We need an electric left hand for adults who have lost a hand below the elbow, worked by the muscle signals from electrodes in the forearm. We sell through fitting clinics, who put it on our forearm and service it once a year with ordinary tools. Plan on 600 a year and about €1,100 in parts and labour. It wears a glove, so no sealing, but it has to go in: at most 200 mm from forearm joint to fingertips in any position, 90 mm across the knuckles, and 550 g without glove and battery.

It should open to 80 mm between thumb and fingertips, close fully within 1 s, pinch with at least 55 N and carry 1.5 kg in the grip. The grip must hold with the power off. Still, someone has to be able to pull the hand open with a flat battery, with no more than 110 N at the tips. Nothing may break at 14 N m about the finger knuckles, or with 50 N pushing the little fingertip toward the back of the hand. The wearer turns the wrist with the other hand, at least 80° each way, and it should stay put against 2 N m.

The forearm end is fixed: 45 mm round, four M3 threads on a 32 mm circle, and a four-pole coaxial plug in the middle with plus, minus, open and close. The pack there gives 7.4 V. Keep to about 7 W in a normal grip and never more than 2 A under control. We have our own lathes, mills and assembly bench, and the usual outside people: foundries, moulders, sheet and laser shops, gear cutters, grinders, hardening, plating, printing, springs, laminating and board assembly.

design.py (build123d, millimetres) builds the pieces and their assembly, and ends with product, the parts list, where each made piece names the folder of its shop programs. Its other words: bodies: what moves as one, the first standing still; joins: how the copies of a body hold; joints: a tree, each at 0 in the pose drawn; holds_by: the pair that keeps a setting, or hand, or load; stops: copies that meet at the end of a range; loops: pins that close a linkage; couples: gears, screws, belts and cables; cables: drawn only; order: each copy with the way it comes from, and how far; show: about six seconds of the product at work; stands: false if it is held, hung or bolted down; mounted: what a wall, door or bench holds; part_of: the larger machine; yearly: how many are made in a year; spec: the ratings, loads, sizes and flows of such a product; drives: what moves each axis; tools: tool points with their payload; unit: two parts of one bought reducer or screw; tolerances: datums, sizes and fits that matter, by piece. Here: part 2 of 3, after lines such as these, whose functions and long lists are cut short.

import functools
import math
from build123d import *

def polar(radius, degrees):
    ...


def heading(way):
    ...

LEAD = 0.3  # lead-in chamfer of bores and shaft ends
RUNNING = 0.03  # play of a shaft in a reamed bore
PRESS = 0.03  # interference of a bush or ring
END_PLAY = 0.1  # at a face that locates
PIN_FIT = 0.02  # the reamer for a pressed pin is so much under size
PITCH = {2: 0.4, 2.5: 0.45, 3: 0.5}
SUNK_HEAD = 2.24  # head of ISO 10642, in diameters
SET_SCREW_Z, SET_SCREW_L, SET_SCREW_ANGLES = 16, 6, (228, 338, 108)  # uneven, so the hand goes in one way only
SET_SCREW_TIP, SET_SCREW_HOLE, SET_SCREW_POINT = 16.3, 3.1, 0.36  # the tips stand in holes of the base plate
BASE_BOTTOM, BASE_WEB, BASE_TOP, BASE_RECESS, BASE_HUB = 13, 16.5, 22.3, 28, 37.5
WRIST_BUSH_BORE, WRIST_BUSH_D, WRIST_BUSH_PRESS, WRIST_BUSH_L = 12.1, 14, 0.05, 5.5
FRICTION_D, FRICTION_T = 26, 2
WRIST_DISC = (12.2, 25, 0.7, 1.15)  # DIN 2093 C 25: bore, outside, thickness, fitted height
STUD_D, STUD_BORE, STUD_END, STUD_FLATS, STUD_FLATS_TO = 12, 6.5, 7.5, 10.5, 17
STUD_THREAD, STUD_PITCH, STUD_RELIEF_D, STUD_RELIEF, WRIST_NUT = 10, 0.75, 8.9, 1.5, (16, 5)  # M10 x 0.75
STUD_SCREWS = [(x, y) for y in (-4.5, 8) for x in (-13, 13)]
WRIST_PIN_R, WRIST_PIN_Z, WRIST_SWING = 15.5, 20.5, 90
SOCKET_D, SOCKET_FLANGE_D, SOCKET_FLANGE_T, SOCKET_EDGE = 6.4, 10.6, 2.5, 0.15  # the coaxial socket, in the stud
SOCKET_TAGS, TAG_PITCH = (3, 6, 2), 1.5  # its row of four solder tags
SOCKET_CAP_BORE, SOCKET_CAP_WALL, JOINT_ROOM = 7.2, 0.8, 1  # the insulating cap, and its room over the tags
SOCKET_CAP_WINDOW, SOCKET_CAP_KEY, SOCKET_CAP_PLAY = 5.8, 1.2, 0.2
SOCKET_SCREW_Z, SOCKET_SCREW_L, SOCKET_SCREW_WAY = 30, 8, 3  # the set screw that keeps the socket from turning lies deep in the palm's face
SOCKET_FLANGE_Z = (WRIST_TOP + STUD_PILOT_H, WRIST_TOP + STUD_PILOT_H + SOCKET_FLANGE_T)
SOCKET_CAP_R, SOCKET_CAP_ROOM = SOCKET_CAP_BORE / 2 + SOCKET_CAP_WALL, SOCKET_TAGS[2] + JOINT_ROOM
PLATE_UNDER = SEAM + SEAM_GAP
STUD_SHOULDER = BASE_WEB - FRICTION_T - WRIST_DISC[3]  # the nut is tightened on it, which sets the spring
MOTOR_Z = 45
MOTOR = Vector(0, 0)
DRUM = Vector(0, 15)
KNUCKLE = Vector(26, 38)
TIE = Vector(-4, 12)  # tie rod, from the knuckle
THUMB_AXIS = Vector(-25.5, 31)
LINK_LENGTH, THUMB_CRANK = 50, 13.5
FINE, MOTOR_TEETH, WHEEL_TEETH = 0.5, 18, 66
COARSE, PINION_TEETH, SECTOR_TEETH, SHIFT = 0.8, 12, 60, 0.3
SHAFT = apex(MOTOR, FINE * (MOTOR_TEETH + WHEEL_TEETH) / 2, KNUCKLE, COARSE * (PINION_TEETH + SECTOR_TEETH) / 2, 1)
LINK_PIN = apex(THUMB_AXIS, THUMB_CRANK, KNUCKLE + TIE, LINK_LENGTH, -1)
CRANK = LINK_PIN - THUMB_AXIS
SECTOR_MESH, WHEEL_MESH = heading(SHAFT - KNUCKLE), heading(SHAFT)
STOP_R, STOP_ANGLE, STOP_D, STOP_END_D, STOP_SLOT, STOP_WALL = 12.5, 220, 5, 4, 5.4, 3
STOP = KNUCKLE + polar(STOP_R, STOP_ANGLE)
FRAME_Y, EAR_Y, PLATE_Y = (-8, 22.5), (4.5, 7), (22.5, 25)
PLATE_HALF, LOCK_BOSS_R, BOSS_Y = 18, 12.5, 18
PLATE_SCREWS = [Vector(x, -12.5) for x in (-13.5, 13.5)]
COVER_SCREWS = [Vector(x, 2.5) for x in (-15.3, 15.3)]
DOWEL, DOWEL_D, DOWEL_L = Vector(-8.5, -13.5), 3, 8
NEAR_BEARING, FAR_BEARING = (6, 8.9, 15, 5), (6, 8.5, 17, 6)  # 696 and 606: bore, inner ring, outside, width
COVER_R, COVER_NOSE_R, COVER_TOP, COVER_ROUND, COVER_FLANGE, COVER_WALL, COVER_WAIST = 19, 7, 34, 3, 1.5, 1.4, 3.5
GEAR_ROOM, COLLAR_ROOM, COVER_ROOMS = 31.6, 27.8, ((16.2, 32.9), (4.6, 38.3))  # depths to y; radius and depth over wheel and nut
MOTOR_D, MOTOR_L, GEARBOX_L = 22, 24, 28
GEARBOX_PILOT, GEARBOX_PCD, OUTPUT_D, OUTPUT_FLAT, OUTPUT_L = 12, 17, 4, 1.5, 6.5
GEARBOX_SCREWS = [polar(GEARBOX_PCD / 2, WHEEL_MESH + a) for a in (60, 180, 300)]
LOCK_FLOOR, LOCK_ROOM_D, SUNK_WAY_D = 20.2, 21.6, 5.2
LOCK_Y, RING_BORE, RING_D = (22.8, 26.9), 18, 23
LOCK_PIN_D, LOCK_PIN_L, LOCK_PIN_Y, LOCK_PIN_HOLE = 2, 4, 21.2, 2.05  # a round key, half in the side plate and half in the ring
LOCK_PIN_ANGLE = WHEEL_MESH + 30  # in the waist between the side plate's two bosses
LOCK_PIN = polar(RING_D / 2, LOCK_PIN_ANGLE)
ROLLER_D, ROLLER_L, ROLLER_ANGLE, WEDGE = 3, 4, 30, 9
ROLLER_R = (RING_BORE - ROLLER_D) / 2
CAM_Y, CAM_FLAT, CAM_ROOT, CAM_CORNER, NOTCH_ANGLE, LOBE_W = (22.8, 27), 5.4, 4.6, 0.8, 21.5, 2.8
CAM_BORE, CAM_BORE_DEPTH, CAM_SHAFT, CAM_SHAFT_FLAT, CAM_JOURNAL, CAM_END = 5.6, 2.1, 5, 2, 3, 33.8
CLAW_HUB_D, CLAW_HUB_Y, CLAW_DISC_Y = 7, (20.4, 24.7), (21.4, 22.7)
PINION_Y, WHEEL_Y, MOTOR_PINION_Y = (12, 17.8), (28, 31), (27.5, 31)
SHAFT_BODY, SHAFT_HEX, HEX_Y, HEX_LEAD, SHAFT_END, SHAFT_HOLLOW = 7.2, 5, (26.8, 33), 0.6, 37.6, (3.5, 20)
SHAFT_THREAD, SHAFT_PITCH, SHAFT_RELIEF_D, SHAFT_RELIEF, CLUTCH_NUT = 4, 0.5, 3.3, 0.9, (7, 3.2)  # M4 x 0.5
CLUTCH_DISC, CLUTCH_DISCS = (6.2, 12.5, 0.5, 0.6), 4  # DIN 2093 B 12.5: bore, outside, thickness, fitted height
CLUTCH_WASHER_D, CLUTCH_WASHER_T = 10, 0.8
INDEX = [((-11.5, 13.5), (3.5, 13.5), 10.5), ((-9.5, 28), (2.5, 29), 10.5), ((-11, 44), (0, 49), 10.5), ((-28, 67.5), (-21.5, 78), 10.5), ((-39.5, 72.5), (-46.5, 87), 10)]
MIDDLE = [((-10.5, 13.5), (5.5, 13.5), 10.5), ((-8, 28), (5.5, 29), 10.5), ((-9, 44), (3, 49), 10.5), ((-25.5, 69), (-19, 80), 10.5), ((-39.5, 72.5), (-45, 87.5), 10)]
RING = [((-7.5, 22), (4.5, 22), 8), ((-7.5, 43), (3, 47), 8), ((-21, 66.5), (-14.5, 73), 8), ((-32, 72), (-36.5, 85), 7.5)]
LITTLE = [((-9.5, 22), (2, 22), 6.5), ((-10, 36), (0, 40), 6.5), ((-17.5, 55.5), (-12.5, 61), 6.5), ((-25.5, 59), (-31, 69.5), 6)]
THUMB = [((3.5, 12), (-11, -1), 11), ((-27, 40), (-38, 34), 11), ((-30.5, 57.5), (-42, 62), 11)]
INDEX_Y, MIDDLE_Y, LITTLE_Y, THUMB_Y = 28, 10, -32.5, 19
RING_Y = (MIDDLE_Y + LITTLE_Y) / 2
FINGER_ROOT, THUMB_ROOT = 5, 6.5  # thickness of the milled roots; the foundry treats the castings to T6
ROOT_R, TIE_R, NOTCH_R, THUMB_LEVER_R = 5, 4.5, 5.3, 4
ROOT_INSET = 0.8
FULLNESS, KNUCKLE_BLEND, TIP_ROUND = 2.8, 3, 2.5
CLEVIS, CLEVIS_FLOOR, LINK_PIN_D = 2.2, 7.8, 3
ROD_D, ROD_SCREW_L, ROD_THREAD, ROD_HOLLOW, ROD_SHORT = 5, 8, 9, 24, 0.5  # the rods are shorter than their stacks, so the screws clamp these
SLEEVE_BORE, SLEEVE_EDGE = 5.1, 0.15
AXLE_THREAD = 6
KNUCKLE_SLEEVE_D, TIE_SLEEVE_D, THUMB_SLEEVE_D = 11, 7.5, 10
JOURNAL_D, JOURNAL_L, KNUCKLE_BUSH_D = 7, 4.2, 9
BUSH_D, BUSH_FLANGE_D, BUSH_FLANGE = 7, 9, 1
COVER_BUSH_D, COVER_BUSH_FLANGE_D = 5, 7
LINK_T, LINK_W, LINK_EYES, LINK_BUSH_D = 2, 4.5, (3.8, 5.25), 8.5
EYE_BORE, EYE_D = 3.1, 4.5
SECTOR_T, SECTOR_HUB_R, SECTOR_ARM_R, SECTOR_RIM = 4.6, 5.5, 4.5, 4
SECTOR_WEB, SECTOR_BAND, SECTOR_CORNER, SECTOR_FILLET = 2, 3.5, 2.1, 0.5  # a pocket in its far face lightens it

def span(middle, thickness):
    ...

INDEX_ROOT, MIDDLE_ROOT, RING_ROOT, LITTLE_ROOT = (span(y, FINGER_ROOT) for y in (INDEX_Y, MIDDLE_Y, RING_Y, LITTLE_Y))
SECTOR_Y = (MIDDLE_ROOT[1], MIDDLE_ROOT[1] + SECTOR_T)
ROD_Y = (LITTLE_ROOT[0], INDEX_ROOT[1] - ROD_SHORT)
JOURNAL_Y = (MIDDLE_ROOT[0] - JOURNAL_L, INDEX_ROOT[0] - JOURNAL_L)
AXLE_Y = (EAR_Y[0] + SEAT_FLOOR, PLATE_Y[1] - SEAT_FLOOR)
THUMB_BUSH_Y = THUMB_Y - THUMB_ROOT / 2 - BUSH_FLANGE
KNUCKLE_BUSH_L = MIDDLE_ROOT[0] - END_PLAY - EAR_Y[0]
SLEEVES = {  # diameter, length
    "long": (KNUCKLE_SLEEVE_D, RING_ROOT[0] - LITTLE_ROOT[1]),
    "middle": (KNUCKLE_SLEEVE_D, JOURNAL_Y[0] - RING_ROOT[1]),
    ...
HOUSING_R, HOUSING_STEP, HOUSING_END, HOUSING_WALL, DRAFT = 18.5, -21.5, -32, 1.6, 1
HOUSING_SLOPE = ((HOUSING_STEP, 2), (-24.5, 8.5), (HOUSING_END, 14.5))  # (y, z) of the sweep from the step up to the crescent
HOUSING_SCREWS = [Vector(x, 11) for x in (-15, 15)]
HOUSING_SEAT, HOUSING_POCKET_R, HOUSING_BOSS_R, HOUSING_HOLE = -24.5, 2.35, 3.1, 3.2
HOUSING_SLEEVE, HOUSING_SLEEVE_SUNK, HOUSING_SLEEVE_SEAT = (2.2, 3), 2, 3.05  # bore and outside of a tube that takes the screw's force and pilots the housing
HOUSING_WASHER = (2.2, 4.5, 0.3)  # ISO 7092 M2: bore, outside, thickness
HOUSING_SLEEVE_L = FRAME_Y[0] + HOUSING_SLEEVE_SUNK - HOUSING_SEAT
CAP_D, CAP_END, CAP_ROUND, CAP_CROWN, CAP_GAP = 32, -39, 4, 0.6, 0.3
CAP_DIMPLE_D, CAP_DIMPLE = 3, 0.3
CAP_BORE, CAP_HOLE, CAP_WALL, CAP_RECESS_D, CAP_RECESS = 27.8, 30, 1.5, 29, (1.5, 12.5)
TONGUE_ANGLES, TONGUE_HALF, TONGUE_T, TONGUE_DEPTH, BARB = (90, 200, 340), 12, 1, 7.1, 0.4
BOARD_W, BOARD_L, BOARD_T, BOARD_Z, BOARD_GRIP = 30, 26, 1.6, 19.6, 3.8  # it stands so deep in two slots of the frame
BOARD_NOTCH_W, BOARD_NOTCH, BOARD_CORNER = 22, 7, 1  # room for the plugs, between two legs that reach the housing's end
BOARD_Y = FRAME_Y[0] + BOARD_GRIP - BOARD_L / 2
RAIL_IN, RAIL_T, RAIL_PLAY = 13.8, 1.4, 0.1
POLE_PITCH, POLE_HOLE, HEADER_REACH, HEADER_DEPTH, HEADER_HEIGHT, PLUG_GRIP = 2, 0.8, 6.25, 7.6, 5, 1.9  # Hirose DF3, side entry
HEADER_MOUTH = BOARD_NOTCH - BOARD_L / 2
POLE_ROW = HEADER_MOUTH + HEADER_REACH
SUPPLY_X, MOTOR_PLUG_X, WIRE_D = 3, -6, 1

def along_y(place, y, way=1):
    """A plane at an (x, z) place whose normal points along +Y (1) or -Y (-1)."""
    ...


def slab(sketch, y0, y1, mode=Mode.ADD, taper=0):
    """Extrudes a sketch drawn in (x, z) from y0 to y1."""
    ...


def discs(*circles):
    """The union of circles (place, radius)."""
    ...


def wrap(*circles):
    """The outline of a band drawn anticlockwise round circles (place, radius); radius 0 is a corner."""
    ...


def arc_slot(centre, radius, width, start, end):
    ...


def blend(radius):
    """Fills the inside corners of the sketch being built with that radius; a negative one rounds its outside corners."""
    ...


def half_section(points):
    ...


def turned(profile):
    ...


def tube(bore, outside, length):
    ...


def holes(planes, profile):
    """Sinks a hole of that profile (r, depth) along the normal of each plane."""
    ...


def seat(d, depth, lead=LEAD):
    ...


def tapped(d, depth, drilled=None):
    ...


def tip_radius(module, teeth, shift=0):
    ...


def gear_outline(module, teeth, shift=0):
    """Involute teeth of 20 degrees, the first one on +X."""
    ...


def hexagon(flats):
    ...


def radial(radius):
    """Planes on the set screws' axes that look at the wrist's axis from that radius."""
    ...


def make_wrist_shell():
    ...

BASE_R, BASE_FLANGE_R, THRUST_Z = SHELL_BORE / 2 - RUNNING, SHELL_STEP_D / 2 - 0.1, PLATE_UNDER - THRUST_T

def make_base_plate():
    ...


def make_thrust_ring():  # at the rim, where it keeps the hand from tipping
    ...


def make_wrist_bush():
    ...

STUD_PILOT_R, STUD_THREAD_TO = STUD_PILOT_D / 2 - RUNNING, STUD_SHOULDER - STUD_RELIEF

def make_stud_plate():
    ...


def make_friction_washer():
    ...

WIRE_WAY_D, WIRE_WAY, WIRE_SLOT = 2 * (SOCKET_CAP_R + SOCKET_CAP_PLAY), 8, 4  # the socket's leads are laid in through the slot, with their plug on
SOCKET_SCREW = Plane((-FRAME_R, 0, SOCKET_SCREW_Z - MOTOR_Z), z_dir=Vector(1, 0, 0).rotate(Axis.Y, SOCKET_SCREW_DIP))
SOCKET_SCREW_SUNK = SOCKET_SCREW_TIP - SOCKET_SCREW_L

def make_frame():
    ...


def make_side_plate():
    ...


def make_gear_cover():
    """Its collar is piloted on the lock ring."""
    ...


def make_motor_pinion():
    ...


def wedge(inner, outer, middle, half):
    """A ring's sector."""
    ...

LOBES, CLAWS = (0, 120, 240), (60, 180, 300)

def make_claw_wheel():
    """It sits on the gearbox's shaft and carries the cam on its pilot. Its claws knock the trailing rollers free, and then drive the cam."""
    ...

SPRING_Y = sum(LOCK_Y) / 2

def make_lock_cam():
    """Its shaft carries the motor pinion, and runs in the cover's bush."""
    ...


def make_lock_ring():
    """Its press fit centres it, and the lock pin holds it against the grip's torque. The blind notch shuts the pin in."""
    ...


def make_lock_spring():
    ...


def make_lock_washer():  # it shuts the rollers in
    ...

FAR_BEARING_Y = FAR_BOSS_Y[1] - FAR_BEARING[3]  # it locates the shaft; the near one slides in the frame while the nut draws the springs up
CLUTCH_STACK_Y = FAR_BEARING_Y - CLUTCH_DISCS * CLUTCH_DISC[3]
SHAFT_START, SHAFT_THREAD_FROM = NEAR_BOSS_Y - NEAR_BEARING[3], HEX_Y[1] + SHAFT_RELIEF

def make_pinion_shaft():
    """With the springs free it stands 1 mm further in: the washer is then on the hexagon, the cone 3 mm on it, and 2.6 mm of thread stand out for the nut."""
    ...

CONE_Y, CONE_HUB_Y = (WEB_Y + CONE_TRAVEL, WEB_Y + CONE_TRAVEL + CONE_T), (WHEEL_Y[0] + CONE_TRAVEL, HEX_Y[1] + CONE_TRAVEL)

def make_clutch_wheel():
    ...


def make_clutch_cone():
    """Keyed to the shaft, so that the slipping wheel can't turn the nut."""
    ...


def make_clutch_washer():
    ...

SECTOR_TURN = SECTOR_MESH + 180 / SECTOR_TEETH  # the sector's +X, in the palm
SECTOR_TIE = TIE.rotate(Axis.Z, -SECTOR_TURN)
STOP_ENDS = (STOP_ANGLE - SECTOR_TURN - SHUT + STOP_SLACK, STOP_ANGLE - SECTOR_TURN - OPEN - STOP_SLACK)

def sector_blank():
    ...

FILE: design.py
def sector_pocket():
    """Hub, rim and the two edges, where the slot's ends meet the pin, keep their full thickness."""
    with BuildSketch() as sketch:
        add(sector_blank())
        offset(amount=-SECTOR_BAND, mode=Mode.REPLACE)
        add(wedge(SECTOR_HUB_R, tip_radius(COARSE, SECTOR_TEETH, -SHIFT) - SECTOR_RIM - 0.5, 0, 45), mode=Mode.INTERSECT)
        blend(-SECTOR_CORNER)
    return sketch.sketch


def stop_slot(stock=0):
    """Its ends meet the pin when the hand is wide open, and just before the bare tips would wedge; the clutch takes the blow."""
    return arc_slot(Vector(), STOP_R, STOP_SLOT - 2 * stock, *STOP_ENDS)


STOP_PIN_Y, STOP_BODY_Y, STOP_END_R = (EAR_Y[0] + END_PLAY, PLATE_Y[1] - END_PLAY), (EAR_Y[1], PLATE_Y[0] - 2 * END_PLAY), (STOP_END_D - RUNNING) / 2


def make_stop_pin():  # its shoulders keep it between frame and side plate
    (start, end), (near, far) = STOP_PIN_Y, STOP_BODY_Y
    return turned([(0, start), (STOP_END_R, start, LEAD), (STOP_END_R, near), (STOP_D / 2, near), (STOP_D / 2, far), (STOP_END_R, far), (STOP_END_R, end, LEAD), (0, end)])


def make_sector():
    with BuildPart() as sector:
        extrude(sector_blank(), SECTOR_T, dir=(0, 0, 1))
        extrude(gear_outline(COARSE, SECTOR_TEETH, -SHIFT), SECTOR_T, dir=(0, 0, 1), mode=Mode.INTERSECT)
        extrude(sector_pocket(), SECTOR_T - SECTOR_WEB, dir=(0, 0, 1), mode=Mode.SUBTRACT)
        fillet(sector.faces().filter_by(Plane.XY).sort_by(Axis.Z)[1].edges(), SECTOR_FILLET)
        extrude(stop_slot(), SECTOR_T, dir=(0, 0, 1), mode=Mode.SUBTRACT)
        holes([Plane(place + (0, 0, SECTOR_T)).reverse() for place in (Vector(), SECTOR_TIE)], seat(ROD_D, SECTOR_T))
    return sector.part


LINK_HOLES = ((Vector(), EYE_D), (Vector(LINK_LENGTH, 0), BUSH_D))


def link_outline():
    with BuildSketch() as sketch:
        Rectangle(LINK_LENGTH, LINK_W, align=(Align.MIN, Align.CENTER))
        add(discs(*((place, r) for (place, _), r in zip(LINK_HOLES, LINK_EYES))))
        blend(20)
    return sketch.sketch


def make_link():
    with BuildPart() as link:
        extrude(link_outline(), LINK_T, dir=(0, 0, 1))
        for place, d in LINK_HOLES:
            holes([Plane(place + (0, 0, LINK_T)).reverse()], seat(d, LINK_T))
    return link.part


def mix(a, b, share):
    return tuple(u + (v - u) * share for u, v in zip(a, b))


def digit_section(row):
    """A full oval between the gripping side and the back."""
    grip, back = Vector(row[0], 0, row[1]), Vector(row[2], 0, row[3])
    points = []
    for k in range(25):
        across, deep = math.cos(k * math.pi / 12), math.sin(k * math.pi / 12)
        reach = (abs(across) ** FULLNESS + abs(deep) ** FULLNESS) ** (-1 / FULLNESS)
        points.append((grip + back) / 2 + (back - grip) * (reach * deep / 2) + Vector(0, row[4] * reach * across / 2, 0))
    out, lean = (back - grip) * math.pi / 24, Vector(0, 0.005, 0)
    return Wire([Edge.make_spline(half, [(out - lean) * way, (-out - lean) * way], parameters=list(range(13)), scale=False) for half, way in ((points[:13], 1), (points[12:], -1))])


def digit_body(stations, step=1.5):
    """A digit lofted through its stations at even steps, with softened knuckles and a rounded pad."""
    rows = [(*grip, *back, width) for grip, back, width in stations]
    middles = [mix(row[:2], row[2:4], 0.5) for row in rows]
    runs = [math.dist(a, b) for a, b in zip(middles, middles[1:])]
    length = sum(runs)

    def straight(s):
        k = 0
        while k < len(runs) - 1 and s > runs[k]:
            s, k = s - runs[k], k + 1
        return mix(rows[k], rows[k + 1], s / runs[k])

    def row_at(s):
        turn = max(s - length, 0) / TIP_ROUND
        along, inset = min(s, length) + TIP_ROUND * math.sin(turn), TIP_ROUND * (1 - math.cos(turn))
        row = [sum(v) / 7 for v in zip(*(straight(along + KNUCKLE_BLEND * j / 3) for j in range(-3, 4)))]
        share = inset / math.dist(row[:2], row[2:4])
        return (*mix(row[:2], row[2:4], share), *mix(row[2:4], row[:2], 1.6 * share), row[4] - 2 * inset)

    total = length + TIP_ROUND * math.radians(80)
    count = round(total / step)
    return Solid.make_loft([digit_section(row_at(total * k / count)) for k in range(count + 1)])


def root_corners(stations):
    """Where a root's two edges meet its digit's shoulder: gripping side, back."""
    grip, back = (Vector(point) for point in stations[0][:2])
    inward = (back - grip).normalized() * ROOT_INSET
    return grip + inward, back - inward


def finger_root(stations):
    grip, back = root_corners(stations)
    if grip.Y > TIE.Y + TIE_R:
        return wrap((Vector(), ROOT_R), (back, 0), (grip, 0), (TIE, TIE_R))
    return wrap((Vector(), ROOT_R), (back, 0), (grip, 0))


def finger_flats(stations):
    """What is milled off both sides of a root: all below the shoulder, and a notch round the tie rod."""
    with BuildSketch() as sketch:
        with Locations((0, stations[0][0][1])):
            Rectangle(40, 40, align=(Align.CENTER, Align.MAX))
        add(discs((TIE, NOTCH_R)))
    return sketch.sketch


def finger_casting(stations):
    with BuildPart() as casting:
        add(digit_body(stations))
        slab(finger_root(stations), *span(0, FINGER_ROOT))
    return casting.part


def finger(stations, way):
    """The rods enter its two holes along +Y (1) or -Y (-1)."""
    with BuildPart() as part:
        add(finger_casting(stations))
        for side in (-1, 1):
            slab(finger_flats(stations), side * FINGER_ROOT / 2, side * 10, Mode.SUBTRACT)
        holes([along_y(place, -way * FINGER_ROOT / 2, way) for place in (Vector(), TIE)], seat(ROD_D, FINGER_ROOT))
    return part.part


def make_index_finger():
    return finger(INDEX, 1)


def make_middle_finger():
    return finger(MIDDLE, 1)


def make_ring_finger():
    return finger(RING, 1)


def make_little_finger():
    return finger(LITTLE, -1)


def thumb_root():
    grip, back = root_corners(THUMB)
    return wrap((grip, 0), (back, 0), (CRANK, THUMB_LEVER_R))


def thumb_casting(thickness):
    with BuildPart() as casting:
        add(digit_body(THUMB))
        slab(thumb_root(), *span(0, thickness))
    return casting.part


def make_thumb():
    with BuildPart() as thumb:
        add(thumb_casting(THUMB_ROOT))
        with BuildSketch() as clevis:
            with PolarLocations(CLEVIS_FLOOR, 1, heading(CRANK)):
                Rectangle(THUMB_CRANK, 2 * THUMB_CRANK, align=(Align.MIN, Align.CENTER))
        slab(clevis.sketch, *span(0, CLEVIS), Mode.SUBTRACT)
        for place, d in ((Vector(), BUSH_D), (CRANK, LINK_PIN_D - PIN_FIT)):
            holes([along_y(place, -THUMB_ROOT / 2)], seat(d, THUMB_ROOT))
    return thumb.part


ROD_R, ROD_L, AXLE_L = (ROD_D - RUNNING) / 2, ROD_Y[1] - ROD_Y[0], AXLE_Y[1] - AXLE_Y[0]


def rod(length, thread):
    """A ground rod with a tapped hole of that profile in each end."""
    with BuildPart() as part:
        revolve(half_section([(0, 0), (ROD_R, 0, LEAD), (ROD_R, length, LEAD), (0, length)]), Axis.Z)
        holes([Plane.XY, Plane.XY.offset(length).reverse()], thread)
    return part.part


def make_knuckle_rod():
    return rod(ROD_L, tapped(3, ROD_THREAD, ROD_HOLLOW))


def make_thumb_axle():
    return rod(AXLE_L, tapped(3, AXLE_THREAD))


def sleeve_profile(d, length):
    return [(SLEEVE_BORE / 2, 0), (d / 2, 0, SLEEVE_EDGE), (d / 2, length, SLEEVE_EDGE), (SLEEVE_BORE / 2, length, SLEEVE_EDGE)]


JOURNAL_R = (JOURNAL_D - RUNNING) / 2


def make_journal():  # it carries the stack's clamping force through a knuckle bush
    return turned([(ROD_D / 2, 0), (JOURNAL_R, 0), (JOURNAL_R, JOURNAL_L, SLEEVE_EDGE), (ROD_D / 2, JOURNAL_L)])


def bush_profile(bore, flange_d, flange, d, length):
    return [(bore / 2, 0), (flange_d / 2, 0), (flange_d / 2, flange), (d / 2, flange), (d / 2, flange + length, LEAD), (bore / 2, flange + length, LEAD)]


LINK_JOURNAL = THUMB_Y + LINK_T / 2 + 0.25 - SECTOR_Y[1]
BUSHES = {  # bore (a pressed one closes by 0.01), flange diameter and thickness, body diameter and length
    "knuckle": (JOURNAL_D + PRESS, KNUCKLE_SLEEVE_D, BUSH_FLANGE, KNUCKLE_BUSH_D + PRESS, KNUCKLE_BUSH_L),
    "cover": (CAM_JOURNAL + PRESS, COVER_BUSH_FLANGE_D, GEAR_ROOM - MOTOR_PINION_Y[1] - END_PLAY, COVER_BUSH_D + PRESS, COVER_TOP - GEAR_ROOM),
    "thumb": (ROD_D + PRESS, BUSH_FLANGE_D, BUSH_FLANGE, BUSH_D + PRESS, THUMB_ROOT + END_PLAY),
    "link": (ROD_D + PRESS, LINK_BUSH_D, INDEX_ROOT[0] - SECTOR_Y[1] - LINK_JOURNAL, BUSH_D - 0.05, LINK_JOURNAL),
}


def make_long_sleeve():
    return turned(sleeve_profile(*SLEEVES["long"]))


def make_middle_sleeve():
    return turned(sleeve_profile(*SLEEVES["middle"]))


def make_short_sleeve():
    return turned(sleeve_profile(*SLEEVES["short"]))


def make_tie_sleeve():
    return turned(sleeve_profile(*SLEEVES["tie"]))


def make_thumb_sleeve():
    return turned(sleeve_profile(*SLEEVES["thumb"]))


def make_knuckle_bush():
    return turned(bush_profile(*BUSHES["knuckle"]))


def make_cover_bush():
    return turned(bush_profile(*BUSHES["cover"]))


def make_thumb_bush():
    return turned(bush_profile(*BUSHES["thumb"]))


def make_link_bush():
    return turned(bush_profile(*BUSHES["link"]))


EYE_BUSH = [(EYE_BORE / 2, 0), ((EYE_D + PRESS) / 2, 0), ((EYE_D + PRESS) / 2, LINK_T, 0.15), (EYE_BORE / 2, LINK_T)]


def make_eye_bush():
    return turned(EYE_BUSH)


# ---- Housing, cap and board

SLOPE = math.tan(math.radians(DRAFT))


def housing_skin(wall):
    """The housing's outside (wall 0) or the room in it: a drafted oval, swept up from the step to the crescent that clears the cap."""
    (step, low), (mid_y, mid_z), (end, high) = ((y + wall, z + wall * share) for (y, z), share in zip(HOUSING_SLOPE, (0, 0.8, 1.4)))
    with BuildPart() as skin:
        slab(wrap((MOTOR, HOUSING_R - wall), (DRUM, HOUSING_R - wall)), FRAME_Y[0], end, taper=DRAFT)
        with BuildSketch(Plane.YZ):
            with BuildLine():
                ThreePointArc((step, low), (mid_y, mid_z), (end, high))
                Polyline((end, high), (end - 5, high), (end - 5, -25), (step, -25), (step, low))
            make_face()
        extrude(amount=25, both=True, mode=Mode.SUBTRACT)
        gap = CAP_D / 2 + CAP_GAP + wall
        holes([along_y(MOTOR, step, -1)], [(gap, 0), (gap + 15 * SLOPE, 15)])
    return skin.part


@functools.cache
def housing_room():
    """The room inside, less the screw bosses and the board's rails."""
    depth = FRAME_Y[0] - HOUSING_END
    with BuildPart() as room:
        add(housing_skin(HOUSING_WALL))
        fillet(room.faces().sort_by(Axis.Y)[0].edges().sort_by(Axis.Z)[-1:], 0.5)
        for place in HOUSING_SCREWS:
            side = math.copysign(1, place.X)
            slab(wrap((place, HOUSING_BOSS_R + depth * SLOPE / 2), (place + (side * 4, 0), HOUSING_BOSS_R + depth * SLOPE / 2)), HOUSING_END, FRAME_Y[0], Mode.SUBTRACT, DRAFT / 2)
            for z in (BOARD_Z - RAIL_PLAY - RAIL_T / 2, BOARD_Z + BOARD_T + RAIL_PLAY + RAIL_T / 2):
                with BuildSketch() as rail:
                    with Locations((side * (RAIL_IN + 2), z)):
                        Rectangle(4, RAIL_T)
                slab(rail.sketch, HOUSING_END, FRAME_Y[0], Mode.SUBTRACT, DRAFT / 2)
    return room.part


def housing_hole(place):
    """The hole for a sleeve, which is narrowest under the washer."""
    with BuildPart() as hole:
        slab(discs((place, HOUSING_HOLE / 2)), HOUSING_SEAT, FRAME_Y[0], taper=-DRAFT / 2)
    return hole.part


def housing_pocket(place):
    """The pocket for a screw's head and washer."""
    with BuildPart() as pocket:
        slab(wrap((place, HOUSING_POCKET_R), (place * 0.85, HOUSING_POCKET_R)), HOUSING_SEAT, HOUSING_END - 1, taper=-DRAFT)
    return pocket.part


def tongues():
    """Three springs round the cap's hole; each barb has a long ramp, and a back of 45 degrees that lets the cap be pulled off."""
    r = CAP_HOLE / 2
    section = half_section([(r, HOUSING_WALL - LEAD), (r, HOUSING_WALL), (r - BARB, TONGUE_DEPTH - BARB), (r, TONGUE_DEPTH), (r + 0.6 * TONGUE_T, TONGUE_DEPTH), (r + TONGUE_T, HOUSING_WALL), (r + TONGUE_T, HOUSING_WALL - LEAD)])
    with BuildPart() as springs:
        for angle in TONGUE_ANGLES:
            revolve(along_y(MOTOR, HOUSING_STEP).location * Rot(Z=-angle - TONGUE_HALF) * section, Axis.Y, 2 * TONGUE_HALF)
    return springs.part


def make_housing():
    with BuildPart() as housing:
        add(housing_skin(0))
        fillet(housing.faces().sort_by(Axis.Y)[0].edges().sort_by(Axis.Z)[-1:], 0.8)
        add(housing_room(), mode=Mode.SUBTRACT)
        holes([along_y(MOTOR, HOUSING_STEP)], seat(CAP_HOLE, HOUSING_WALL))
        add(tongues())
        for place in HOUSING_SCREWS:
            add([housing_hole(place), housing_pocket(place)], mode=Mode.SUBTRACT)
    return housing.part


def make_housing_sleeve():  # it stands in the frame and ends flush with the housing's seat
    return tube(*HOUSING_SLEEVE, HOUSING_SLEEVE_L)


CAP_L = HOUSING_STEP - CAP_END
CAP_PILOT, CAP_NECK = CAP_HOLE / 2 - 0.1, CAP_HOLE / 2 - BARB - 0.05
CAP_SPIGOT = [(CAP_D / 2, 0), (CAP_PILOT, 0), (CAP_PILOT, -HOUSING_WALL), (CAP_NECK, -HOUSING_WALL), (CAP_NECK, -TONGUE_DEPTH), (CAP_PILOT, -TONGUE_DEPTH), (CAP_PILOT, -TONGUE_DEPTH - 0.5), (CAP_NECK - 0.1, -TONGUE_DEPTH - 1.5)]
CAP_FLOOR = CAP_L - CAP_CROWN - CAP_WALL


def cap_section():
    """Z points out of the hand, from the housing's step."""
    with BuildSketch(Plane.XZ) as sketch:
        with BuildLine():
            Polyline((CAP_D / 2, CAP_L - CAP_CROWN), *CAP_SPIGOT, (CAP_BORE / 2, CAP_SPIGOT[-1][1]), (CAP_BORE / 2, CAP_FLOOR - 1), (CAP_BORE / 2 - 1, CAP_FLOOR), (0, CAP_FLOOR), (0, CAP_L))
            TangentArc((0, CAP_L), (CAP_D / 2, CAP_L - CAP_CROWN), tangent=(1, 0))
        make_face()
        fillet(sketch.vertices().group_by(Axis.X)[-1].sort_by(Axis.Y)[-1], CAP_ROUND)
    return sketch.sketch


def make_cap():
    with BuildPart() as cap:
        revolve(cap_section(), Axis.Z)
        holes([Plane.XY], [(CAP_RECESS_D / 2, z) for z in CAP_RECESS])
        holes([Plane.XY.offset(CAP_L).reverse()], seat(CAP_DIMPLE_D, CAP_DIMPLE, 0))
    return cap.part


def make_socket_cap():
    """It stands on the coaxial socket's flange, and keeps tags and joints from gearbox and frame. The leads leave by its window; its key lies in the frame's slot."""
    bore, top = SOCKET_CAP_BORE / 2, SOCKET_CAP_ROOM + SOCKET_CAP_WALL
    with BuildPart() as cap:
        revolve(half_section([(bore, 0), (SOCKET_CAP_R, 0), (SOCKET_CAP_R, top, LEAD), (0, top), (0, SOCKET_CAP_ROOM), (bore, SOCKET_CAP_ROOM)]), Axis.Z)
        with Locations((0, -bore, 0)):
            Box(WIRE_SLOT - 2 * SOCKET_CAP_PLAY, SOCKET_CAP_WALL + SOCKET_CAP_KEY, SOCKET_TAGS[2], align=(Align.CENTER, Align.MAX, Align.MIN))
        Box(SOCKET_CAP_R + 1, SOCKET_CAP_WINDOW, SOCKET_CAP_ROOM, align=(Align.MIN, Align.CENTER, Align.MIN), mode=Mode.SUBTRACT)
    return cap.part


def pole_places(poles, middle=0, pitch=POLE_PITCH):
    return [middle + pitch * (k - (poles - 1) / 2) for k in range(poles)]


def board_outline():
    with BuildSketch() as sketch:
        Rectangle(BOARD_W, BOARD_L)
        with Locations((0, HEADER_MOUTH)):
            RectangleRounded(BOARD_NOTCH_W, 2 * BOARD_NOTCH, BOARD_CORNER, align=(Align.CENTER, Align.MAX), mode=Mode.SUBTRACT)
    return sketch.sketch


def make_board():
    with BuildPart() as board:
        extrude(board_outline(), BOARD_T)
        with Locations(*((x, POLE_ROW) for x in pole_places(4, SUPPLY_X) + pole_places(2, MOTOR_PLUG_X))):
            Hole(POLE_HOLE / 2)
    return board.part


# ---- Bought pieces

MOTOR_BACK = -GEARBOX_L - MOTOR_L  # the gear motor's pieces have their origin on the gearbox's face
LEADS = (110, 130)  # where the motor's two tags stand, degrees in the palm
TAG_R, TAG_H = 5, 1.5


def make_motor_stator():
    r = MOTOR_D / 2
    with BuildPart() as stator:
        revolve(half_section([(0, MOTOR_BACK), (r, MOTOR_BACK, 0.5), (r, -GEARBOX_L), (1.02, -GEARBOX_L), (1.02, -GEARBOX_L - 2), (r - 1.5, -GEARBOX_L - 2), (r - 1.5, MOTOR_BACK + 4), (1.02, MOTOR_BACK + 4), (1.02, MOTOR_BACK + 1), (0, MOTOR_BACK + 1)]), Axis.Z)
        with Locations(*(polar(TAG_R, -a) + (0, 0, MOTOR_BACK) for a in LEADS)):
            Cylinder(0.6, TAG_H, align=(Align.CENTER, Align.CENTER, Align.MAX))
    return stator.part


def make_motor_rotor():
    coil, sun = MOTOR_D / 2 - 1.8, 2.2
    return turned([(0, MOTOR_BACK + 1.1), (1, MOTOR_BACK + 1.1), (1, MOTOR_BACK + 4.1), (coil, MOTOR_BACK + 4.1), (coil, -GEARBOX_L - 2.1), (1, -GEARBOX_L - 2.1), (1, -GEARBOX_L + 1), (sun, -GEARBOX_L + 1), (sun, -GEARBOX_L + 5), (0, -GEARBOX_L + 5)])


def make_gearbox_case():
    r, pilot, bore = MOTOR_D / 2, (GEARBOX_PILOT - RUNNING) / 2, (OUTPUT_D + RUNNING) / 2
    with BuildPart() as case:
        revolve(half_section([(r - 2, -GEARBOX_L), (r, -GEARBOX_L), (r, 0, LEAD), (pilot, 0), (pilot, 2, LEAD), (bore, 2), (bore, -6), (r - 2, -6)]), Axis.Z)
        holes([Plane((p.X, -p.Y, 0)).reverse() for p in GEARBOX_SCREWS], seat(2, 4.5, 0))
    return case.part


def make_gearbox_output():
    r, carrier = (OUTPUT_D - RUNNING) / 2, MOTOR_D / 2 - 2.3
    with BuildPart() as output:
        revolve(half_section([(0, -GEARBOX_L + 5.5), (carrier, -GEARBOX_L + 5.5), (carrier, -6.1), (r, -6.1), (r, OUTPUT_L, 0.2), (0, OUTPUT_L)]), Axis.Z)
        with Locations((OUTPUT_FLAT - 0.02, 0, CLAW_HUB_Y[0] - BOSS_Y)):
            Box(OUTPUT_D, OUTPUT_D, OUTPUT_L, align=(Align.MIN, Align.CENTER, Align.MIN), mode=Mode.SUBTRACT)
    return output.part


def bearing_rings(bore, inner, outside, width):
    return [
        tube(bore, inner, width),
        turned([(inner / 2 + 0.02, LEAD), (outside / 2 - 1, LEAD), (outside / 2 - 1, 0), (outside / 2, 0), (outside / 2, width), (outside / 2 - 1, width), (outside / 2 - 1, width - LEAD), (inner / 2 + 0.02, width - LEAD)]),
    ]


def pin(d, length):
    return turned([(0, 0), (d / 2, 0, d / 10), (d / 2, length, d / 10), (0, length)])


def with_key(profile, top, flats, depth):
    """A screw of that profile with a hexagon socket in its top."""
    with BuildPart() as screw:
        revolve(profile, Axis.Z)
        extrude(Plane.XY.offset(top) * hexagon(flats), -depth, mode=Mode.SUBTRACT)
    return screw.part


def button_screw(d, length):  # ISO 7380
    head, high, key = {2.5: (4.7, 1.4, 1.5), 3: (5.7, 1.65, 2)}[d]
    with BuildSketch(Plane.XZ) as section:
        with BuildLine():
            Polyline((0.22 * head, high), (0, high), (0, -length), (0.4 * d, -length), (d / 2, 0.1 * d - length), (d / 2, 0), (head / 2, 0), (head / 2, 0.15 * high))
            RadiusArc((head / 2, 0.15 * high), (0.22 * head, high), -0.55 * head)
        make_face()
    return with_key(section.sketch, high, key, 0.6 * high)


def flanged_screw(length):  # ISO 7380-2 M3
    with BuildSketch(Plane.XZ) as section:
        with BuildLine():
            Polyline((1.25, 1.65), (0, 1.65), (0, -length), (1.2, -length), (1.5, 0.3 - length), (1.5, 0), (3.45, 0), (3.45, 0.5), (3.25, 0.7), (2.6, 0.7))
            RadiusArc((2.6, 0.7), (1.25, 1.65), -3.1)
        make_face()
    return with_key(section.sketch, 1.65, 2, 1)


def sunk_screw(d, length):  # ISO 10642
    head = SUNK_HEAD * d / 2
    return with_key(half_section([(0, -length), (d / 2, -length, d / 10), (d / 2, d / 2 - head), (head, 0), (0, 0)]), 0, {2: 1.3, 3: 2}[d], 0.4 * d)


def cap_screw(d, length):  # ISO 4762
    return with_key(half_section([(0, -length), (d / 2, -length, d / 10), (d / 2, 0), (0.95 * d, 0), (0.95 * d, d, d / 10), (0, d)]), d, 0.75 * d, 0.5 * d)


def set_screw(d, length):  # ISO 4026
    point, key = {2.5: (0.3, 1.3), 3: (SET_SCREW_POINT, 1.5)}[d]
    return with_key(half_section([(0, -length), (d / 2, -length, point), (d / 2, 0), (0, 0)]), 0, key, 2)


def hex_nut(d, flats, thick):  # ISO 4032 and 4035
    with BuildPart() as nut:
        extrude(hexagon(flats), thick)
        Hole(d / 2)
    return nut.part


def disc_spring(bore, outside, thick, fitted):
    """As fitted, with its inner edge down."""
    inner, outer = bore / 2, outside / 2
    return turned([(inner, 0), (inner + LEAD, 0), (outer, fitted - thick), (outer, fitted), (outer - LEAD, fitted), (inner, thick)])


def make_coaxial_socket():
    """It turns with the hand, on the forearm's plug."""
    body, flange, (under, top) = SOCKET_D / 2, SOCKET_FLANGE_D / 2, SOCKET_FLANGE_Z
    with BuildPart() as socket:
        revolve(half_section([(1.8, STUD_END, LEAD), (body, STUD_END, LEAD), (body, under), (flange, under), (flange, top, SOCKET_EDGE), (0, top), (0, STUD_END + 14), (1.8, STUD_END + 14)]), Axis.Z)
        with Locations((0, 0, top)):
            Box(*SOCKET_TAGS, align=(Align.CENTER, Align.CENTER, Align.MIN))
    return socket.part


def header_width(poles):
    return POLE_PITCH * (poles + 1)


def plug_nose(poles, play):
    """The plug's section in (x, z), with its key rib."""
    with BuildSketch() as sketch:
        with Locations((0, HEADER_HEIGHT / 2)):
            Rectangle(header_width(poles) - 1.2 - 2 * play, HEADER_HEIGHT - 1.2 - 2 * play)
            Rectangle(POLE_PITCH * (poles - 1) - 0.6 - 2 * play, HEADER_HEIGHT / 2, align=(Align.CENTER, Align.MIN))
    return sketch.sketch


def header(poles):
    """Its origin lies on the board, under the middle of its mouth."""
    with BuildPart() as socket:
        Box(header_width(poles), HEADER_DEPTH, HEADER_HEIGHT, align=(Align.CENTER, Align.MAX, Align.MIN))
        slab(plug_nose(poles, 0), 0, -5, Mode.SUBTRACT)
        with Locations(*((x, -HEADER_REACH) for x in pole_places(poles))):
            Cylinder(0.3, 3, align=(Align.CENTER, Align.CENTER, Align.MAX))
    return socket.part

def plug(poles):
    with BuildPart() as part:
        with Locations((0, 0, HEADER_HEIGHT / 2)):
            Box(header_width(poles) - 0.1, PLUG_GRIP, HEADER_HEIGHT - 0.3, align=(Align.CENTER, Align.MIN, Align.CENTER))
        slab(plug_nose(poles, -0.01), 0, -4.9)
    return part.part


# ---- Places in the hand

PALM = Pos(0, 0, MOTOR_Z)
BOARD = PALM * Pos(0, BOARD_Y, BOARD_Z)


def spot(place, y=0):
    """An (x, z) place of the palm, in the hand's frame."""
    return [place.X, y, place.Y + MOTOR_Z]


def on_axis(place, y, way=1, turn=0):
    """Lays a piece's Z along +Y (1) or -Y (-1), with its X that many degrees up from the hand's +X."""
    return PALM * along_y(place, y, way).location * Rot(Z=-way * turn)


def on_board(x):
    return BOARD * Pos(x, HEADER_MOUTH, BOARD_T) * Rot(Z=180)


SHAFT_TURN = SECTOR_MESH + 180  # a tooth of the pinion points at the knuckle
WHEEL_PITCH = 360 / WHEEL_TEETH
MOTOR_TURN = WHEEL_MESH + 180 / MOTOR_TEETH - ((SHAFT_TURN - WHEEL_MESH - 180) % WHEEL_PITCH) * WHEEL_TEETH / MOTOR_TEETH
ROLLERS = [polar(ROLLER_R, MOTOR_TURN + lobe + side * ROLLER_ANGLE) for lobe in LOBES for side in (-1, 1)]
SPRINGS = [Plane(spot(a + (b - a).normalized() * ROLLER_D / 2, SPRING_Y), z_dir=((b - a).X, 0, (b - a).Y)) for a, b in zip(ROLLERS[::2], ROLLERS[1::2])]
CLUTCH_SPRINGS = [on_axis(SHAFT, CLUTCH_STACK_Y + (k + k % 2) * CLUTCH_DISC[3], (-1) ** k) for k in range(CLUTCH_DISCS)]
RODS = (KNUCKLE, KNUCKLE + TIE)

if __name__ == "__main__":
    knuckle_rod, journal, tie_sleeve, knuckle_bush = make_knuckle_rod(), make_journal(), make_tie_sleeve(), make_knuckle_bush()
    lock_spring, clutch_spring = make_lock_spring(), disc_spring(*CLUTCH_DISC)
    housing_sleeve, housing_washer = make_housing_sleeve(), tube(*HOUSING_WASHER)
    near_inner, near_outer = bearing_rings(*NEAR_BEARING)
    far_inner, far_outer = bearing_rings(*FAR_BEARING)
    dowel, roller = pin(DOWEL_D, DOWEL_L), pin(ROLLER_D, ROLLER_L)
    wrist_screw, stud_screw, gearbox_screw, housing_screw = set_screw(3, SET_SCREW_L), sunk_screw(3, 8), sunk_screw(2, 6), cap_screw(2, 25)
    plate_screw, cover_screw, axle_screw, rod_screw = button_screw(2.5, 8), button_screw(2.5, 10), button_screw(3, 6), flanged_screw(ROD_SCREW_L)
    assembly = Compound(children=[
        Location() * make_wrist_shell(),  # Wrist shell-1
        Location() * make_base_plate(),  # Base plate-1
        *[plane.reverse().location * wrist_screw for plane in radial(SET_SCREW_TIP + SET_SCREW_L)],  # Wrist screw
        Pos(0, 0, THRUST_Z) * make_thrust_ring(),  # Thrust ring-1
        Pos(0, 0, BASE_TOP - WRIST_BUSH_L) * make_wrist_bush(),  # Wrist bush-1
        Location() * make_stud_plate(),  # Stud plate-1
        Pos(0, 0, BASE_WEB - FRICTION_T) * make_friction_washer(),  # Friction washer-1
        Pos(0, 0, STUD_SHOULDER) * disc_spring(*WRIST_DISC),  # Disc spring-1
        Pos(0, 0, STUD_SHOULDER - WRIST_NUT[1]) * hex_nut(STUD_THREAD, *WRIST_NUT),  # Wrist nut-1
        Pos(0, WRIST_PIN_R, WRIST_PIN_Z) * dowel,  # Dowel-1
        Location() * make_coaxial_socket(),  # Coaxial socket-1
        Pos(0, 0, SOCKET_FLANGE_Z[1]) * make_socket_cap(),  # Socket cap-1
        PALM * SOCKET_SCREW.offset(SOCKET_SCREW_SUNK).reverse().location * set_screw(2.5, SOCKET_SCREW_L),  # Socket screw-1
        *[Pos(x, y, PLATE_UNDER) * Rot(X=180) * stud_screw for x, y in STUD_SCREWS],  # Stud screw
        PALM * make_frame(),  # Frame-1
        PALM * make_side_plate(),  # Side plate-1
        PALM * make_gear_cover(),  # Gear cover-1
        on_axis(MOTOR, MOTOR_PINION_Y[1] + END_PLAY) * make_cover_bush(),  # Cover bush-1
        on_axis(DOWEL, PLATE_Y[1] - END_PLAY - DOWEL_L) * dowel,  # Dowel-2
        on_axis(STOP, 0) * make_stop_pin(),  # Stop pin-1
        *[on_axis(place, PLATE_Y[1]) * plate_screw for place in PLATE_SCREWS],  # Plate screw
        *[on_axis(place, PLATE_Y[1] + COVER_FLANGE) * cover_screw for place in COVER_SCREWS],  # Cover screw
        on_axis(MOTOR, BOSS_Y) * make_motor_stator(),  # Motor stator-1
        on_axis(MOTOR, BOSS_Y) * make_motor_rotor(),  # Motor rotor-1
        on_axis(MOTOR, BOSS_Y) * make_gearbox_case(),  # Gearbox case-1
        on_axis(MOTOR, BOSS_Y, 1, MOTOR_TURN) * make_gearbox_output(),  # Gearbox output-1
        *[on_axis(place, LOCK_FLOOR) * gearbox_screw for place in GEARBOX_SCREWS],  # Gearbox screw
        on_axis(MOTOR, 0, 1, MOTOR_TURN) * make_claw_wheel(),  # Claw wheel-1
        on_axis(LOCK_PIN, LOCK_PIN_Y) * pin(LOCK_PIN_D, LOCK_PIN_L),  # Lock pin-1
        on_axis(MOTOR, LOCK_Y[0], 1, LOCK_PIN_ANGLE) * make_lock_ring(),  # Lock ring-1
        on_axis(MOTOR, 0, 1, MOTOR_TURN) * make_lock_cam(),  # Lock cam-1
        *[on_axis(place, SPRING_Y - ROLLER_L / 2) * roller for place in ROLLERS],  # Lock roller
        *[plane.location * lock_spring for plane in SPRINGS],  # Lock spring
        on_axis(MOTOR, CAM_Y[1]) * make_lock_washer(),  # Lock washer-1
        on_axis(MOTOR, MOTOR_PINION_Y[0], 1, MOTOR_TURN) * make_motor_pinion(),  # Motor pinion-1
        on_axis(SHAFT, 0, 1, SHAFT_TURN) * make_pinion_shaft(),  # Pinion shaft-1
        on_axis(SHAFT, SHAFT_START) * near_inner,  # Near bearing inner-1
        on_axis(SHAFT, SHAFT_START) * near_outer,  # Near bearing outer-1
        on_axis(SHAFT, FAR_BEARING_Y) * far_inner,  # Far bearing inner-1
        on_axis(SHAFT, FAR_BEARING_Y) * far_outer,  # Far bearing outer-1
        *[place * clutch_spring for place in CLUTCH_SPRINGS],  # Clutch spring
        on_axis(SHAFT, 0, 1, SHAFT_TURN) * make_clutch_cone(),  # Clutch cone-1
        on_axis(SHAFT, 0, 1, SHAFT_TURN) * make_clutch_wheel(),  # Clutch wheel-1
        on_axis(SHAFT, WHEEL_Y[0] - CLUTCH_WASHER_T, 1, SHAFT_TURN) * make_clutch_washer(),  # Clutch washer-1
        on_axis(SHAFT, CONE_HUB_Y[1]) * hex_nut(SHAFT_THREAD, *CLUTCH_NUT),  # Clutch nut-1
        on_axis(KNUCKLE, SECTOR_Y[1], -1, SECTOR_TURN) * make_sector(),  # Sector-1
        *[on_axis(KNUCKLE, y - BUSH_FLANGE) * knuckle_bush for y in (EAR_Y[0], PLATE_Y[0])],  # Knuckle bush
        *[on_axis(place, ROD_Y[0]) * knuckle_rod for place in RODS],  # Knuckle rod
        Pos(spot(KNUCKLE, INDEX_Y)) * make_index_finger(),  # Index finger-1
        Pos(spot(KNUCKLE, MIDDLE_Y)) * make_middle_finger(),  # Middle finger-1
        Pos(spot(KNUCKLE, RING_Y)) * make_ring_finger(),  # Ring finger-1
        Pos(spot(KNUCKLE, LITTLE_Y)) * make_little_finger(),  # Little finger-1
        on_axis(KNUCKLE, LITTLE_ROOT[1]) * make_long_sleeve(),  # Long sleeve-1
        on_axis(KNUCKLE, RING_ROOT[1]) * make_middle_sleeve(),  # Middle sleeve-1
        on_axis(KNUCKLE, SECTOR_Y[1]) * make_short_sleeve(),  # Short sleeve-1
        *[on_axis(KNUCKLE, y) * journal for y in JOURNAL_Y],  # Journal
        *[on_axis(KNUCKLE + TIE, y) * tie_sleeve for y in (LITTLE_ROOT[1], RING_ROOT[1])],  # Tie sleeve
        on_axis(KNUCKLE + TIE, INDEX_ROOT[0], -1) * make_link_bush(),  # Link bush-1
        *[on_axis(place, y, way) * rod_screw for y, way in ((INDEX_ROOT[1], 1), (LITTLE_ROOT[0], -1)) for place in RODS],  # Rod screw
        on_axis(LINK_PIN, THUMB_Y + LINK_T / 2, -1, heading(KNUCKLE + TIE - LINK_PIN)) * make_link(),  # Link-1
        on_axis(LINK_PIN, THUMB_Y - LINK_T / 2) * make_eye_bush(),  # Eye bush-1
        Pos(spot(THUMB_AXIS, THUMB_Y)) * make_thumb(),  # Thumb-1
        on_axis(THUMB_AXIS, THUMB_BUSH_Y) * make_thumb_bush(),  # Thumb bush-1
        on_axis(LINK_PIN, THUMB_Y - 3) * pin(LINK_PIN_D, 6),  # Link pin-1
        on_axis(THUMB_AXIS, AXLE_Y[0]) * make_thumb_axle(),  # Thumb axle-1
        on_axis(THUMB_AXIS, EAR_Y[1]) * make_thumb_sleeve(),  # Thumb sleeve-1
        *[on_axis(THUMB_AXIS, y, way) * axle_screw for y, way in ((EAR_Y[0], -1), (PLATE_Y[1], 1))],  # Axle screw
        PALM * make_housing(),  # Housing-1
        *[on_axis(place, HOUSING_SEAT) * housing_sleeve for place in HOUSING_SCREWS],  # Housing sleeve
        *[on_axis(place, HOUSING_SEAT, -1) * housing_washer for place in HOUSING_SCREWS],  # Housing washer
        *[on_axis(place, HOUSING_SEAT - HOUSING_WASHER[2], -1) * housing_screw for place in HOUSING_SCREWS],  # Housing screw
        on_axis(MOTOR, HOUSING_STEP, -1) * make_cap(),  # Cap-1
        BOARD * make_board(),  # Control board-1
        on_board(SUPPLY_X) * header(4),  # Supply socket-1
        on_board(SUPPLY_X) * plug(4),  # Supply plug-1
        on_board(MOTOR_PLUG_X) * header(2),  # Motor socket-1
        on_board(MOTOR_PLUG_X) * plug(2),  # Motor plug-1
    ])


# ---- The product

Y, Z = [0, 1, 0], [0, 0, 1]
NEAR, BELOW = [0, -1, 0], [0, 0, -1]
ALUMINIUM, GEAR_STEEL, RACE_STEEL = "aluminium 6061-T6", "case-hardening steel 16MnCr5", "bearing steel 100Cr6"
GEAR_MOTOR = "coreless DC motor 22 x 24, 7.4 V 5 W, with planetary gearbox 22 x 28, 66:1, 4 mm shaft with a flat"
BEARING_606 = "deep-groove ball bearing 606-2Z, 6 x 17 x 6, static rating 835 N"
FINGERTIP, LITTLE_TIP = (spot(KNUCKLE + (Vector(digit[-1][0]) + Vector(digit[-1][1])) / 2, y) for digit, y in ((INDEX, INDEX_Y), (LITTLE, LITTLE_Y)))


def made(name, material, finish, **more):
    return {name: {"folder": name.lower().replace(" ", "_"), "material": material, "finish": finish, **more}}


def thread(male, d, pitch, start, end):
    return {"male": male, "d": d, "pitch": pitch, "from": list(start), "to": list(end)}


def copies(name, count):
    return [f"{name}-{k + 1}" for k in range(count)]


def put(names, way, travel):
    return {"put": [names] if isinstance(names, str) else names, "from": list(way), "travel": travel}


def hinge(name, on, moves, place, **more):
    return {"name": name, "type": "hinge", "on": on, "moves": moves, "at": spot(place, THUMB_Y), "axis": NEAR, **more}


def round_motor(radius, angle, y):
    return spot(polar(radius, angle), y)


def tangent(angle):
    return [-math.sin(math.radians(angle)), 0, math.cos(math.radians(angle))]


WIRE_R, WIRE_BEND, WIRE_GATHER = 12.4, 3 * WIRE_D, 0.75  # the wires lie between the gearbox and the wall of its room, and close up under the housing's roof
PLUG_Y, PLUG_Z = BOARD_Y + HEADER_MOUTH - PLUG_GRIP, MOTOR_Z + BOARD_Z + BOARD_T + HEADER_HEIGHT / 2


def over_board(x, y):
    """Up behind the board, over its parts, and round into a pole of a plug."""
    top, gathered = PLUG_Z + 2 * WIRE_BEND, x * WIRE_GATHER
    return [
        ["palm", [gathered, y, top - WIRE_BEND], Z], ["palm", [gathered, y - WIRE_BEND, top], NEAR], ["palm", [gathered, PLUG_Y, top], NEAR],
        ["palm", [(gathered + x) / 2, PLUG_Y - WIRE_BEND, top - WIRE_BEND], BELOW], ["palm", [x, PLUG_Y, PLUG_Z], Y]]


def supply_wire(tag, y, x, colour):
    """From its tag on the coaxial socket out of the cap's window, up the frame's notch, and round the gearbox to the plug."""
    joint = SOCKET_FLANGE_Z[1] + SOCKET_TAGS[2] / 2
    return {"d": WIRE_D, "finish": f"{colour} plastic", "through": [
        ["palm", [SOCKET_TAGS[0] / 2, tag, joint], tangent(-90)], ["palm", [SOCKET_CAP_R, tag, joint + WIRE_D], tangent(-52)],
        *(["palm", round_motor(WIRE_R, angle, y), tangent(angle)] for angle in (-42, 0, 45)), *over_board(x, y)]}


def motor_lead(angle, x, colour):
    """From its tag round the motor's rear, inside the cap, and along the motor to the plug."""
    rear, rise, out = BOSS_Y + MOTOR_BACK - TAG_H + WIRE_D / 2, -2, [math.cos(math.radians(angle)), 0, math.sin(math.radians(angle))]
    return {"d": WIRE_D, "finish": f"{colour} plastic", "through": [
        ["palm", round_motor(TAG_R, angle, rear), out], ["palm", round_motor(WIRE_R - WIRE_BEND, angle, rear), out],
        ["palm", round_motor(WIRE_R, angle, rear + WIRE_BEND), Y], ["palm", round_motor(WIRE_R, angle, rise - WIRE_BEND), Y],
        ["palm", spot(polar(WIRE_R, angle) + (0, WIRE_BEND), rise), Z], *over_board(x, rise)]}


product = {
    "name": "Myoelectric prosthetic hand",
    "yearly": 600,
    "pieces": {
        **made("Wrist shell", ALUMINIUM, "polished aluminium"),
        **made("Base plate", ALUMINIUM, "aluminium"),
        **made("Stud plate", ALUMINIUM, "polished aluminium", threads=[thread(True, STUD_THREAD, STUD_PITCH, (0, 0, STUD_END), (0, 0, STUD_THREAD_TO))]),
        **made("Friction washer", "phenolic laminate", "brown plastic"),
        **made("Thrust ring", "acetal (POM)", "black plastic"),
        **made("Wrist bush", "acetal (POM)", "black plastic"),
        **made("Frame", ALUMINIUM, "aluminium"),
        **made("Side plate", ALUMINIUM, "aluminium"),
        **made("Gear cover", ALUMINIUM, "aluminium"),
        **made("Motor pinion", GEAR_STEEL, "blackened steel"),
        **made("Claw wheel", "alloy steel 42CrMo4", "blackened steel"),
        **made("Lock ring", RACE_STEEL, "steel"),
        **made("Lock cam", RACE_STEEL, "steel"),
        **made("Lock spring", "spring steel", "steel"),
        **made("Lock washer", "stainless steel 304", "stainless steel"),
        **made("Clutch wheel", GEAR_STEEL, "blackened steel"),
        **made("Clutch cone", "phosphor bronze", "bronze"),
        **made("Clutch washer", "phosphor bronze", "bronze"),
        **made("Pinion shaft", GEAR_STEEL, "blackened steel", threads=[thread(True, SHAFT_THREAD, SHAFT_PITCH, (0, 0, SHAFT_THREAD_FROM), (0, 0, SHAFT_END))]),
        **made("Sector", GEAR_STEEL, "blackened steel"),
        **made("Stop pin", "alloy steel 42CrMo4", "blackened steel"),
        **made("Link", "stainless steel 304, cold-rolled, yield at least 440 MPa", "stainless steel"),
        **made("Knuckle rod", "alloy steel 42CrMo4", "nickel"),
        **made("Journal", "alloy steel 42CrMo4", "blackened steel"),
        **made("Thumb axle", "alloy steel 42CrMo4", "nickel"),
        **{name: piece for size in ("Long", "Middle", "Short", "Tie", "Thumb") for name, piece in made(f"{size} sleeve", ALUMINIUM, "polished aluminium").items()},
        **{name: piece for use in ("Knuckle", "Cover", "Thumb", "Link", "Eye") for name, piece in made(f"{use} bush", "phosphor bronze", "bronze").items()},
        **{name: piece for digit in ("Index finger", "Middle finger", "Ring finger", "Little finger", "Thumb") for name, piece in made(digit, "aluminium A356", "#d3d8de paint").items()},
        **made("Housing", "ABS", "#d9cda6 plastic"),
        **made("Housing sleeve", "stainless steel 304", "stainless steel"),
        **made("Cap", "acetal (POM)", "#e6ebfb plastic"),
        **made("Socket cap", "PA12", "white plastic"),
        **made("Control board", "FR4", "green"),
        "Motor stator": {"bought": GEAR_MOTOR, "material": "steel", "finish": "blackened steel", "grams": 38},
        "Motor rotor": {"bought": GEAR_MOTOR, "material": "copper", "finish": "copper", "grams": 8},
        "Gearbox case": {"bought": GEAR_MOTOR, "material": "steel", "finish": "steel", "grams": 28, "threads": [thread(False, 2, PITCH[2], (p.X, -p.Y, 0), (p.X, -p.Y, -4.5)) for p in GEARBOX_SCREWS]},
        "Gearbox output": {"bought": GEAR_MOTOR, "material": "steel", "finish": "steel", "grams": 20},
        "Near bearing inner": {"bought": "BEARING 696"},
        "Near bearing outer": {"bought": "BEARING 696"},
        "Far bearing inner": {"bought": BEARING_606, "material": RACE_STEEL, "finish": "steel", "grams": 1.5},
        "Far bearing outer": {"bought": BEARING_606, "material": RACE_STEEL, "finish": "steel", "grams": 4.6},
        "Lock roller": {"bought": "bearing roller 3 x 4, hardened and ground", "material": RACE_STEEL, "finish": "steel", "grams": 0.2},
        "Dowel": {"bought": "ISO2338 3x8"},
        "Link pin": {"bought": "ISO2338 3x6"},
        "Lock pin": {"bought": "ISO2338 2x4"},
        "Disc spring": {"bought": "disc spring DIN 2093 C 25, 25 x 12.2 x 0.7, 1.6 free, 515 N at 1.15", "material": "spring steel", "finish": "blackened steel", "grams": 2.1},
        "Clutch spring": {"bought": "disc spring DIN 2093 B 12.5, 12.5 x 6.2 x 0.5, 0.85 free, 283 N at 0.6", "material": "spring steel", "finish": "blackened steel", "grams": 0.36},
        "Wrist nut": {"bought": "ISO4035 M10x0.75", "finish": "zinc steel"},
        "Clutch nut": {"bought": "ISO4032 M4x0.5", "finish": "zinc steel"},
        "Wrist screw": {"bought": "ISO4026 M3x6", "finish": "blackened steel"},
        "Socket screw": {"bought": "ISO4026 M2.5x8", "finish": "blackened steel"},
        "Stud screw": {"bought": "ISO10642 M3x8", "finish": "stainless steel"},
        "Gearbox screw": {"bought": "ISO10642 M2x6", "finish": "stainless steel"},
        "Plate screw": {"bought": "ISO7380 M2.5x8", "finish": "stainless steel"},
        "Cover screw": {"bought": "ISO7380 M2.5x10", "finish": "stainless steel"},
        "Axle screw": {"bought": "ISO7380 M3x6", "finish": "stainless steel"},
        "Rod screw": {"bought": "flanged button head screw M3 x 8, ISO 7380-2, A2-70", "material": "stainless steel 304", "finish": "stainless steel", "grams": 0.7, "threads": [thread(True, 3, PITCH[3], (0, 0, 0), (0, 0, -ROD_SCREW_L))]},
        "Housing screw": {"bought": "ISO4762 M2x25", "finish": "blackened steel"},
        "Housing washer": {"bought": "small washer ISO 7092 M2, 2.2 x 4.5 x 0.3, captive on its screw", "material": "steel", "finish": "blackened steel", "grams": 0.03},
        "Coaxial socket": {"bought": "rotating coaxial socket, 4 poles, 12 V 3 A, body 6.4 x 20, flange 10.6 x 2.5", "material": "brass", "finish": "nickel", "grams": 3},
        "Supply socket": {"bought": "Hirose DF3-4P-2DS header, 4 poles, 3 A", "material": "PA6", "finish": "white plastic", "grams": 0.3},
        "Supply plug": {"bought": "Hirose DF3-4S-2C keyed plug, 4 poles, 3 A", "material": "PA6", "finish": "white plastic", "grams": 0.2},
        "Motor socket": {"bought": "Hirose DF3-2P-2DS header, 2 poles, 3 A", "material": "PA6", "finish": "white plastic", "grams": 0.2},
        "Motor plug": {"bought": "Hirose DF3-2S-2C keyed plug, 2 poles, 3 A", "material": "PA6", "finish": "white plastic", "grams": 0.1},
    },
    "bodies": {
        "forearm": ["Wrist shell-1", "Base plate-1", *copies("Wrist screw", 3), "Thrust ring-1", "Wrist bush-1"],
        "palm": [
            "Stud plate-1", "Friction washer-1", "Disc spring-1", "Wrist nut-1", *copies("Dowel", 2), *copies("Stud screw", 4), "Coaxial socket-1", "Socket cap-1", "Socket screw-1",
            "Frame-1", "Side plate-1", "Gear cover-1", "Cover bush-1", "Stop pin-1", *copies("Plate screw", 2), *copies("Cover screw", 2),
            "Motor stator-1", "Gearbox case-1", *copies("Gearbox screw", 3), "Near bearing outer-1", "Far bearing outer-1", "Lock pin-1", "Lock ring-1",
            *copies("Knuckle bush", 2), "Thumb axle-1", "Thumb sleeve-1", *copies("Axle screw", 2), "Cap-1",
            "Housing-1", *copies("Housing sleeve", 2), *copies("Housing washer", 2), *copies("Housing screw", 2),
            "Control board-1", "Supply socket-1", "Supply plug-1", "Motor socket-1", "Motor plug-1",
        ],
        "fingers": [
            "Sector-1", *copies("Knuckle rod", 2), "Index finger-1", "Middle finger-1", "Ring finger-1", "Little finger-1",
            "Long sleeve-1", "Middle sleeve-1", "Short sleeve-1", *copies("Journal", 2), *copies("Tie sleeve", 2), "Link bush-1", *copies("Rod screw", 4),
        ],
        "link": ["Link-1", "Eye bush-1"],
        "thumb": ["Thumb-1", "Thumb bush-1", "Link pin-1"],
        "pinion shaft": ["Pinion shaft-1", "Near bearing inner-1", "Far bearing inner-1", *copies("Clutch spring", CLUTCH_DISCS), "Clutch cone-1", "Clutch wheel-1", "Clutch washer-1", "Clutch nut-1"],
        "gearbox output": ["Gearbox output-1", "Claw wheel-1", "Lock cam-1", *copies("Lock roller", 6), *copies("Lock spring", 3), "Lock washer-1", "Motor pinion-1"],
        "rotor": ["Motor rotor-1"],
    },
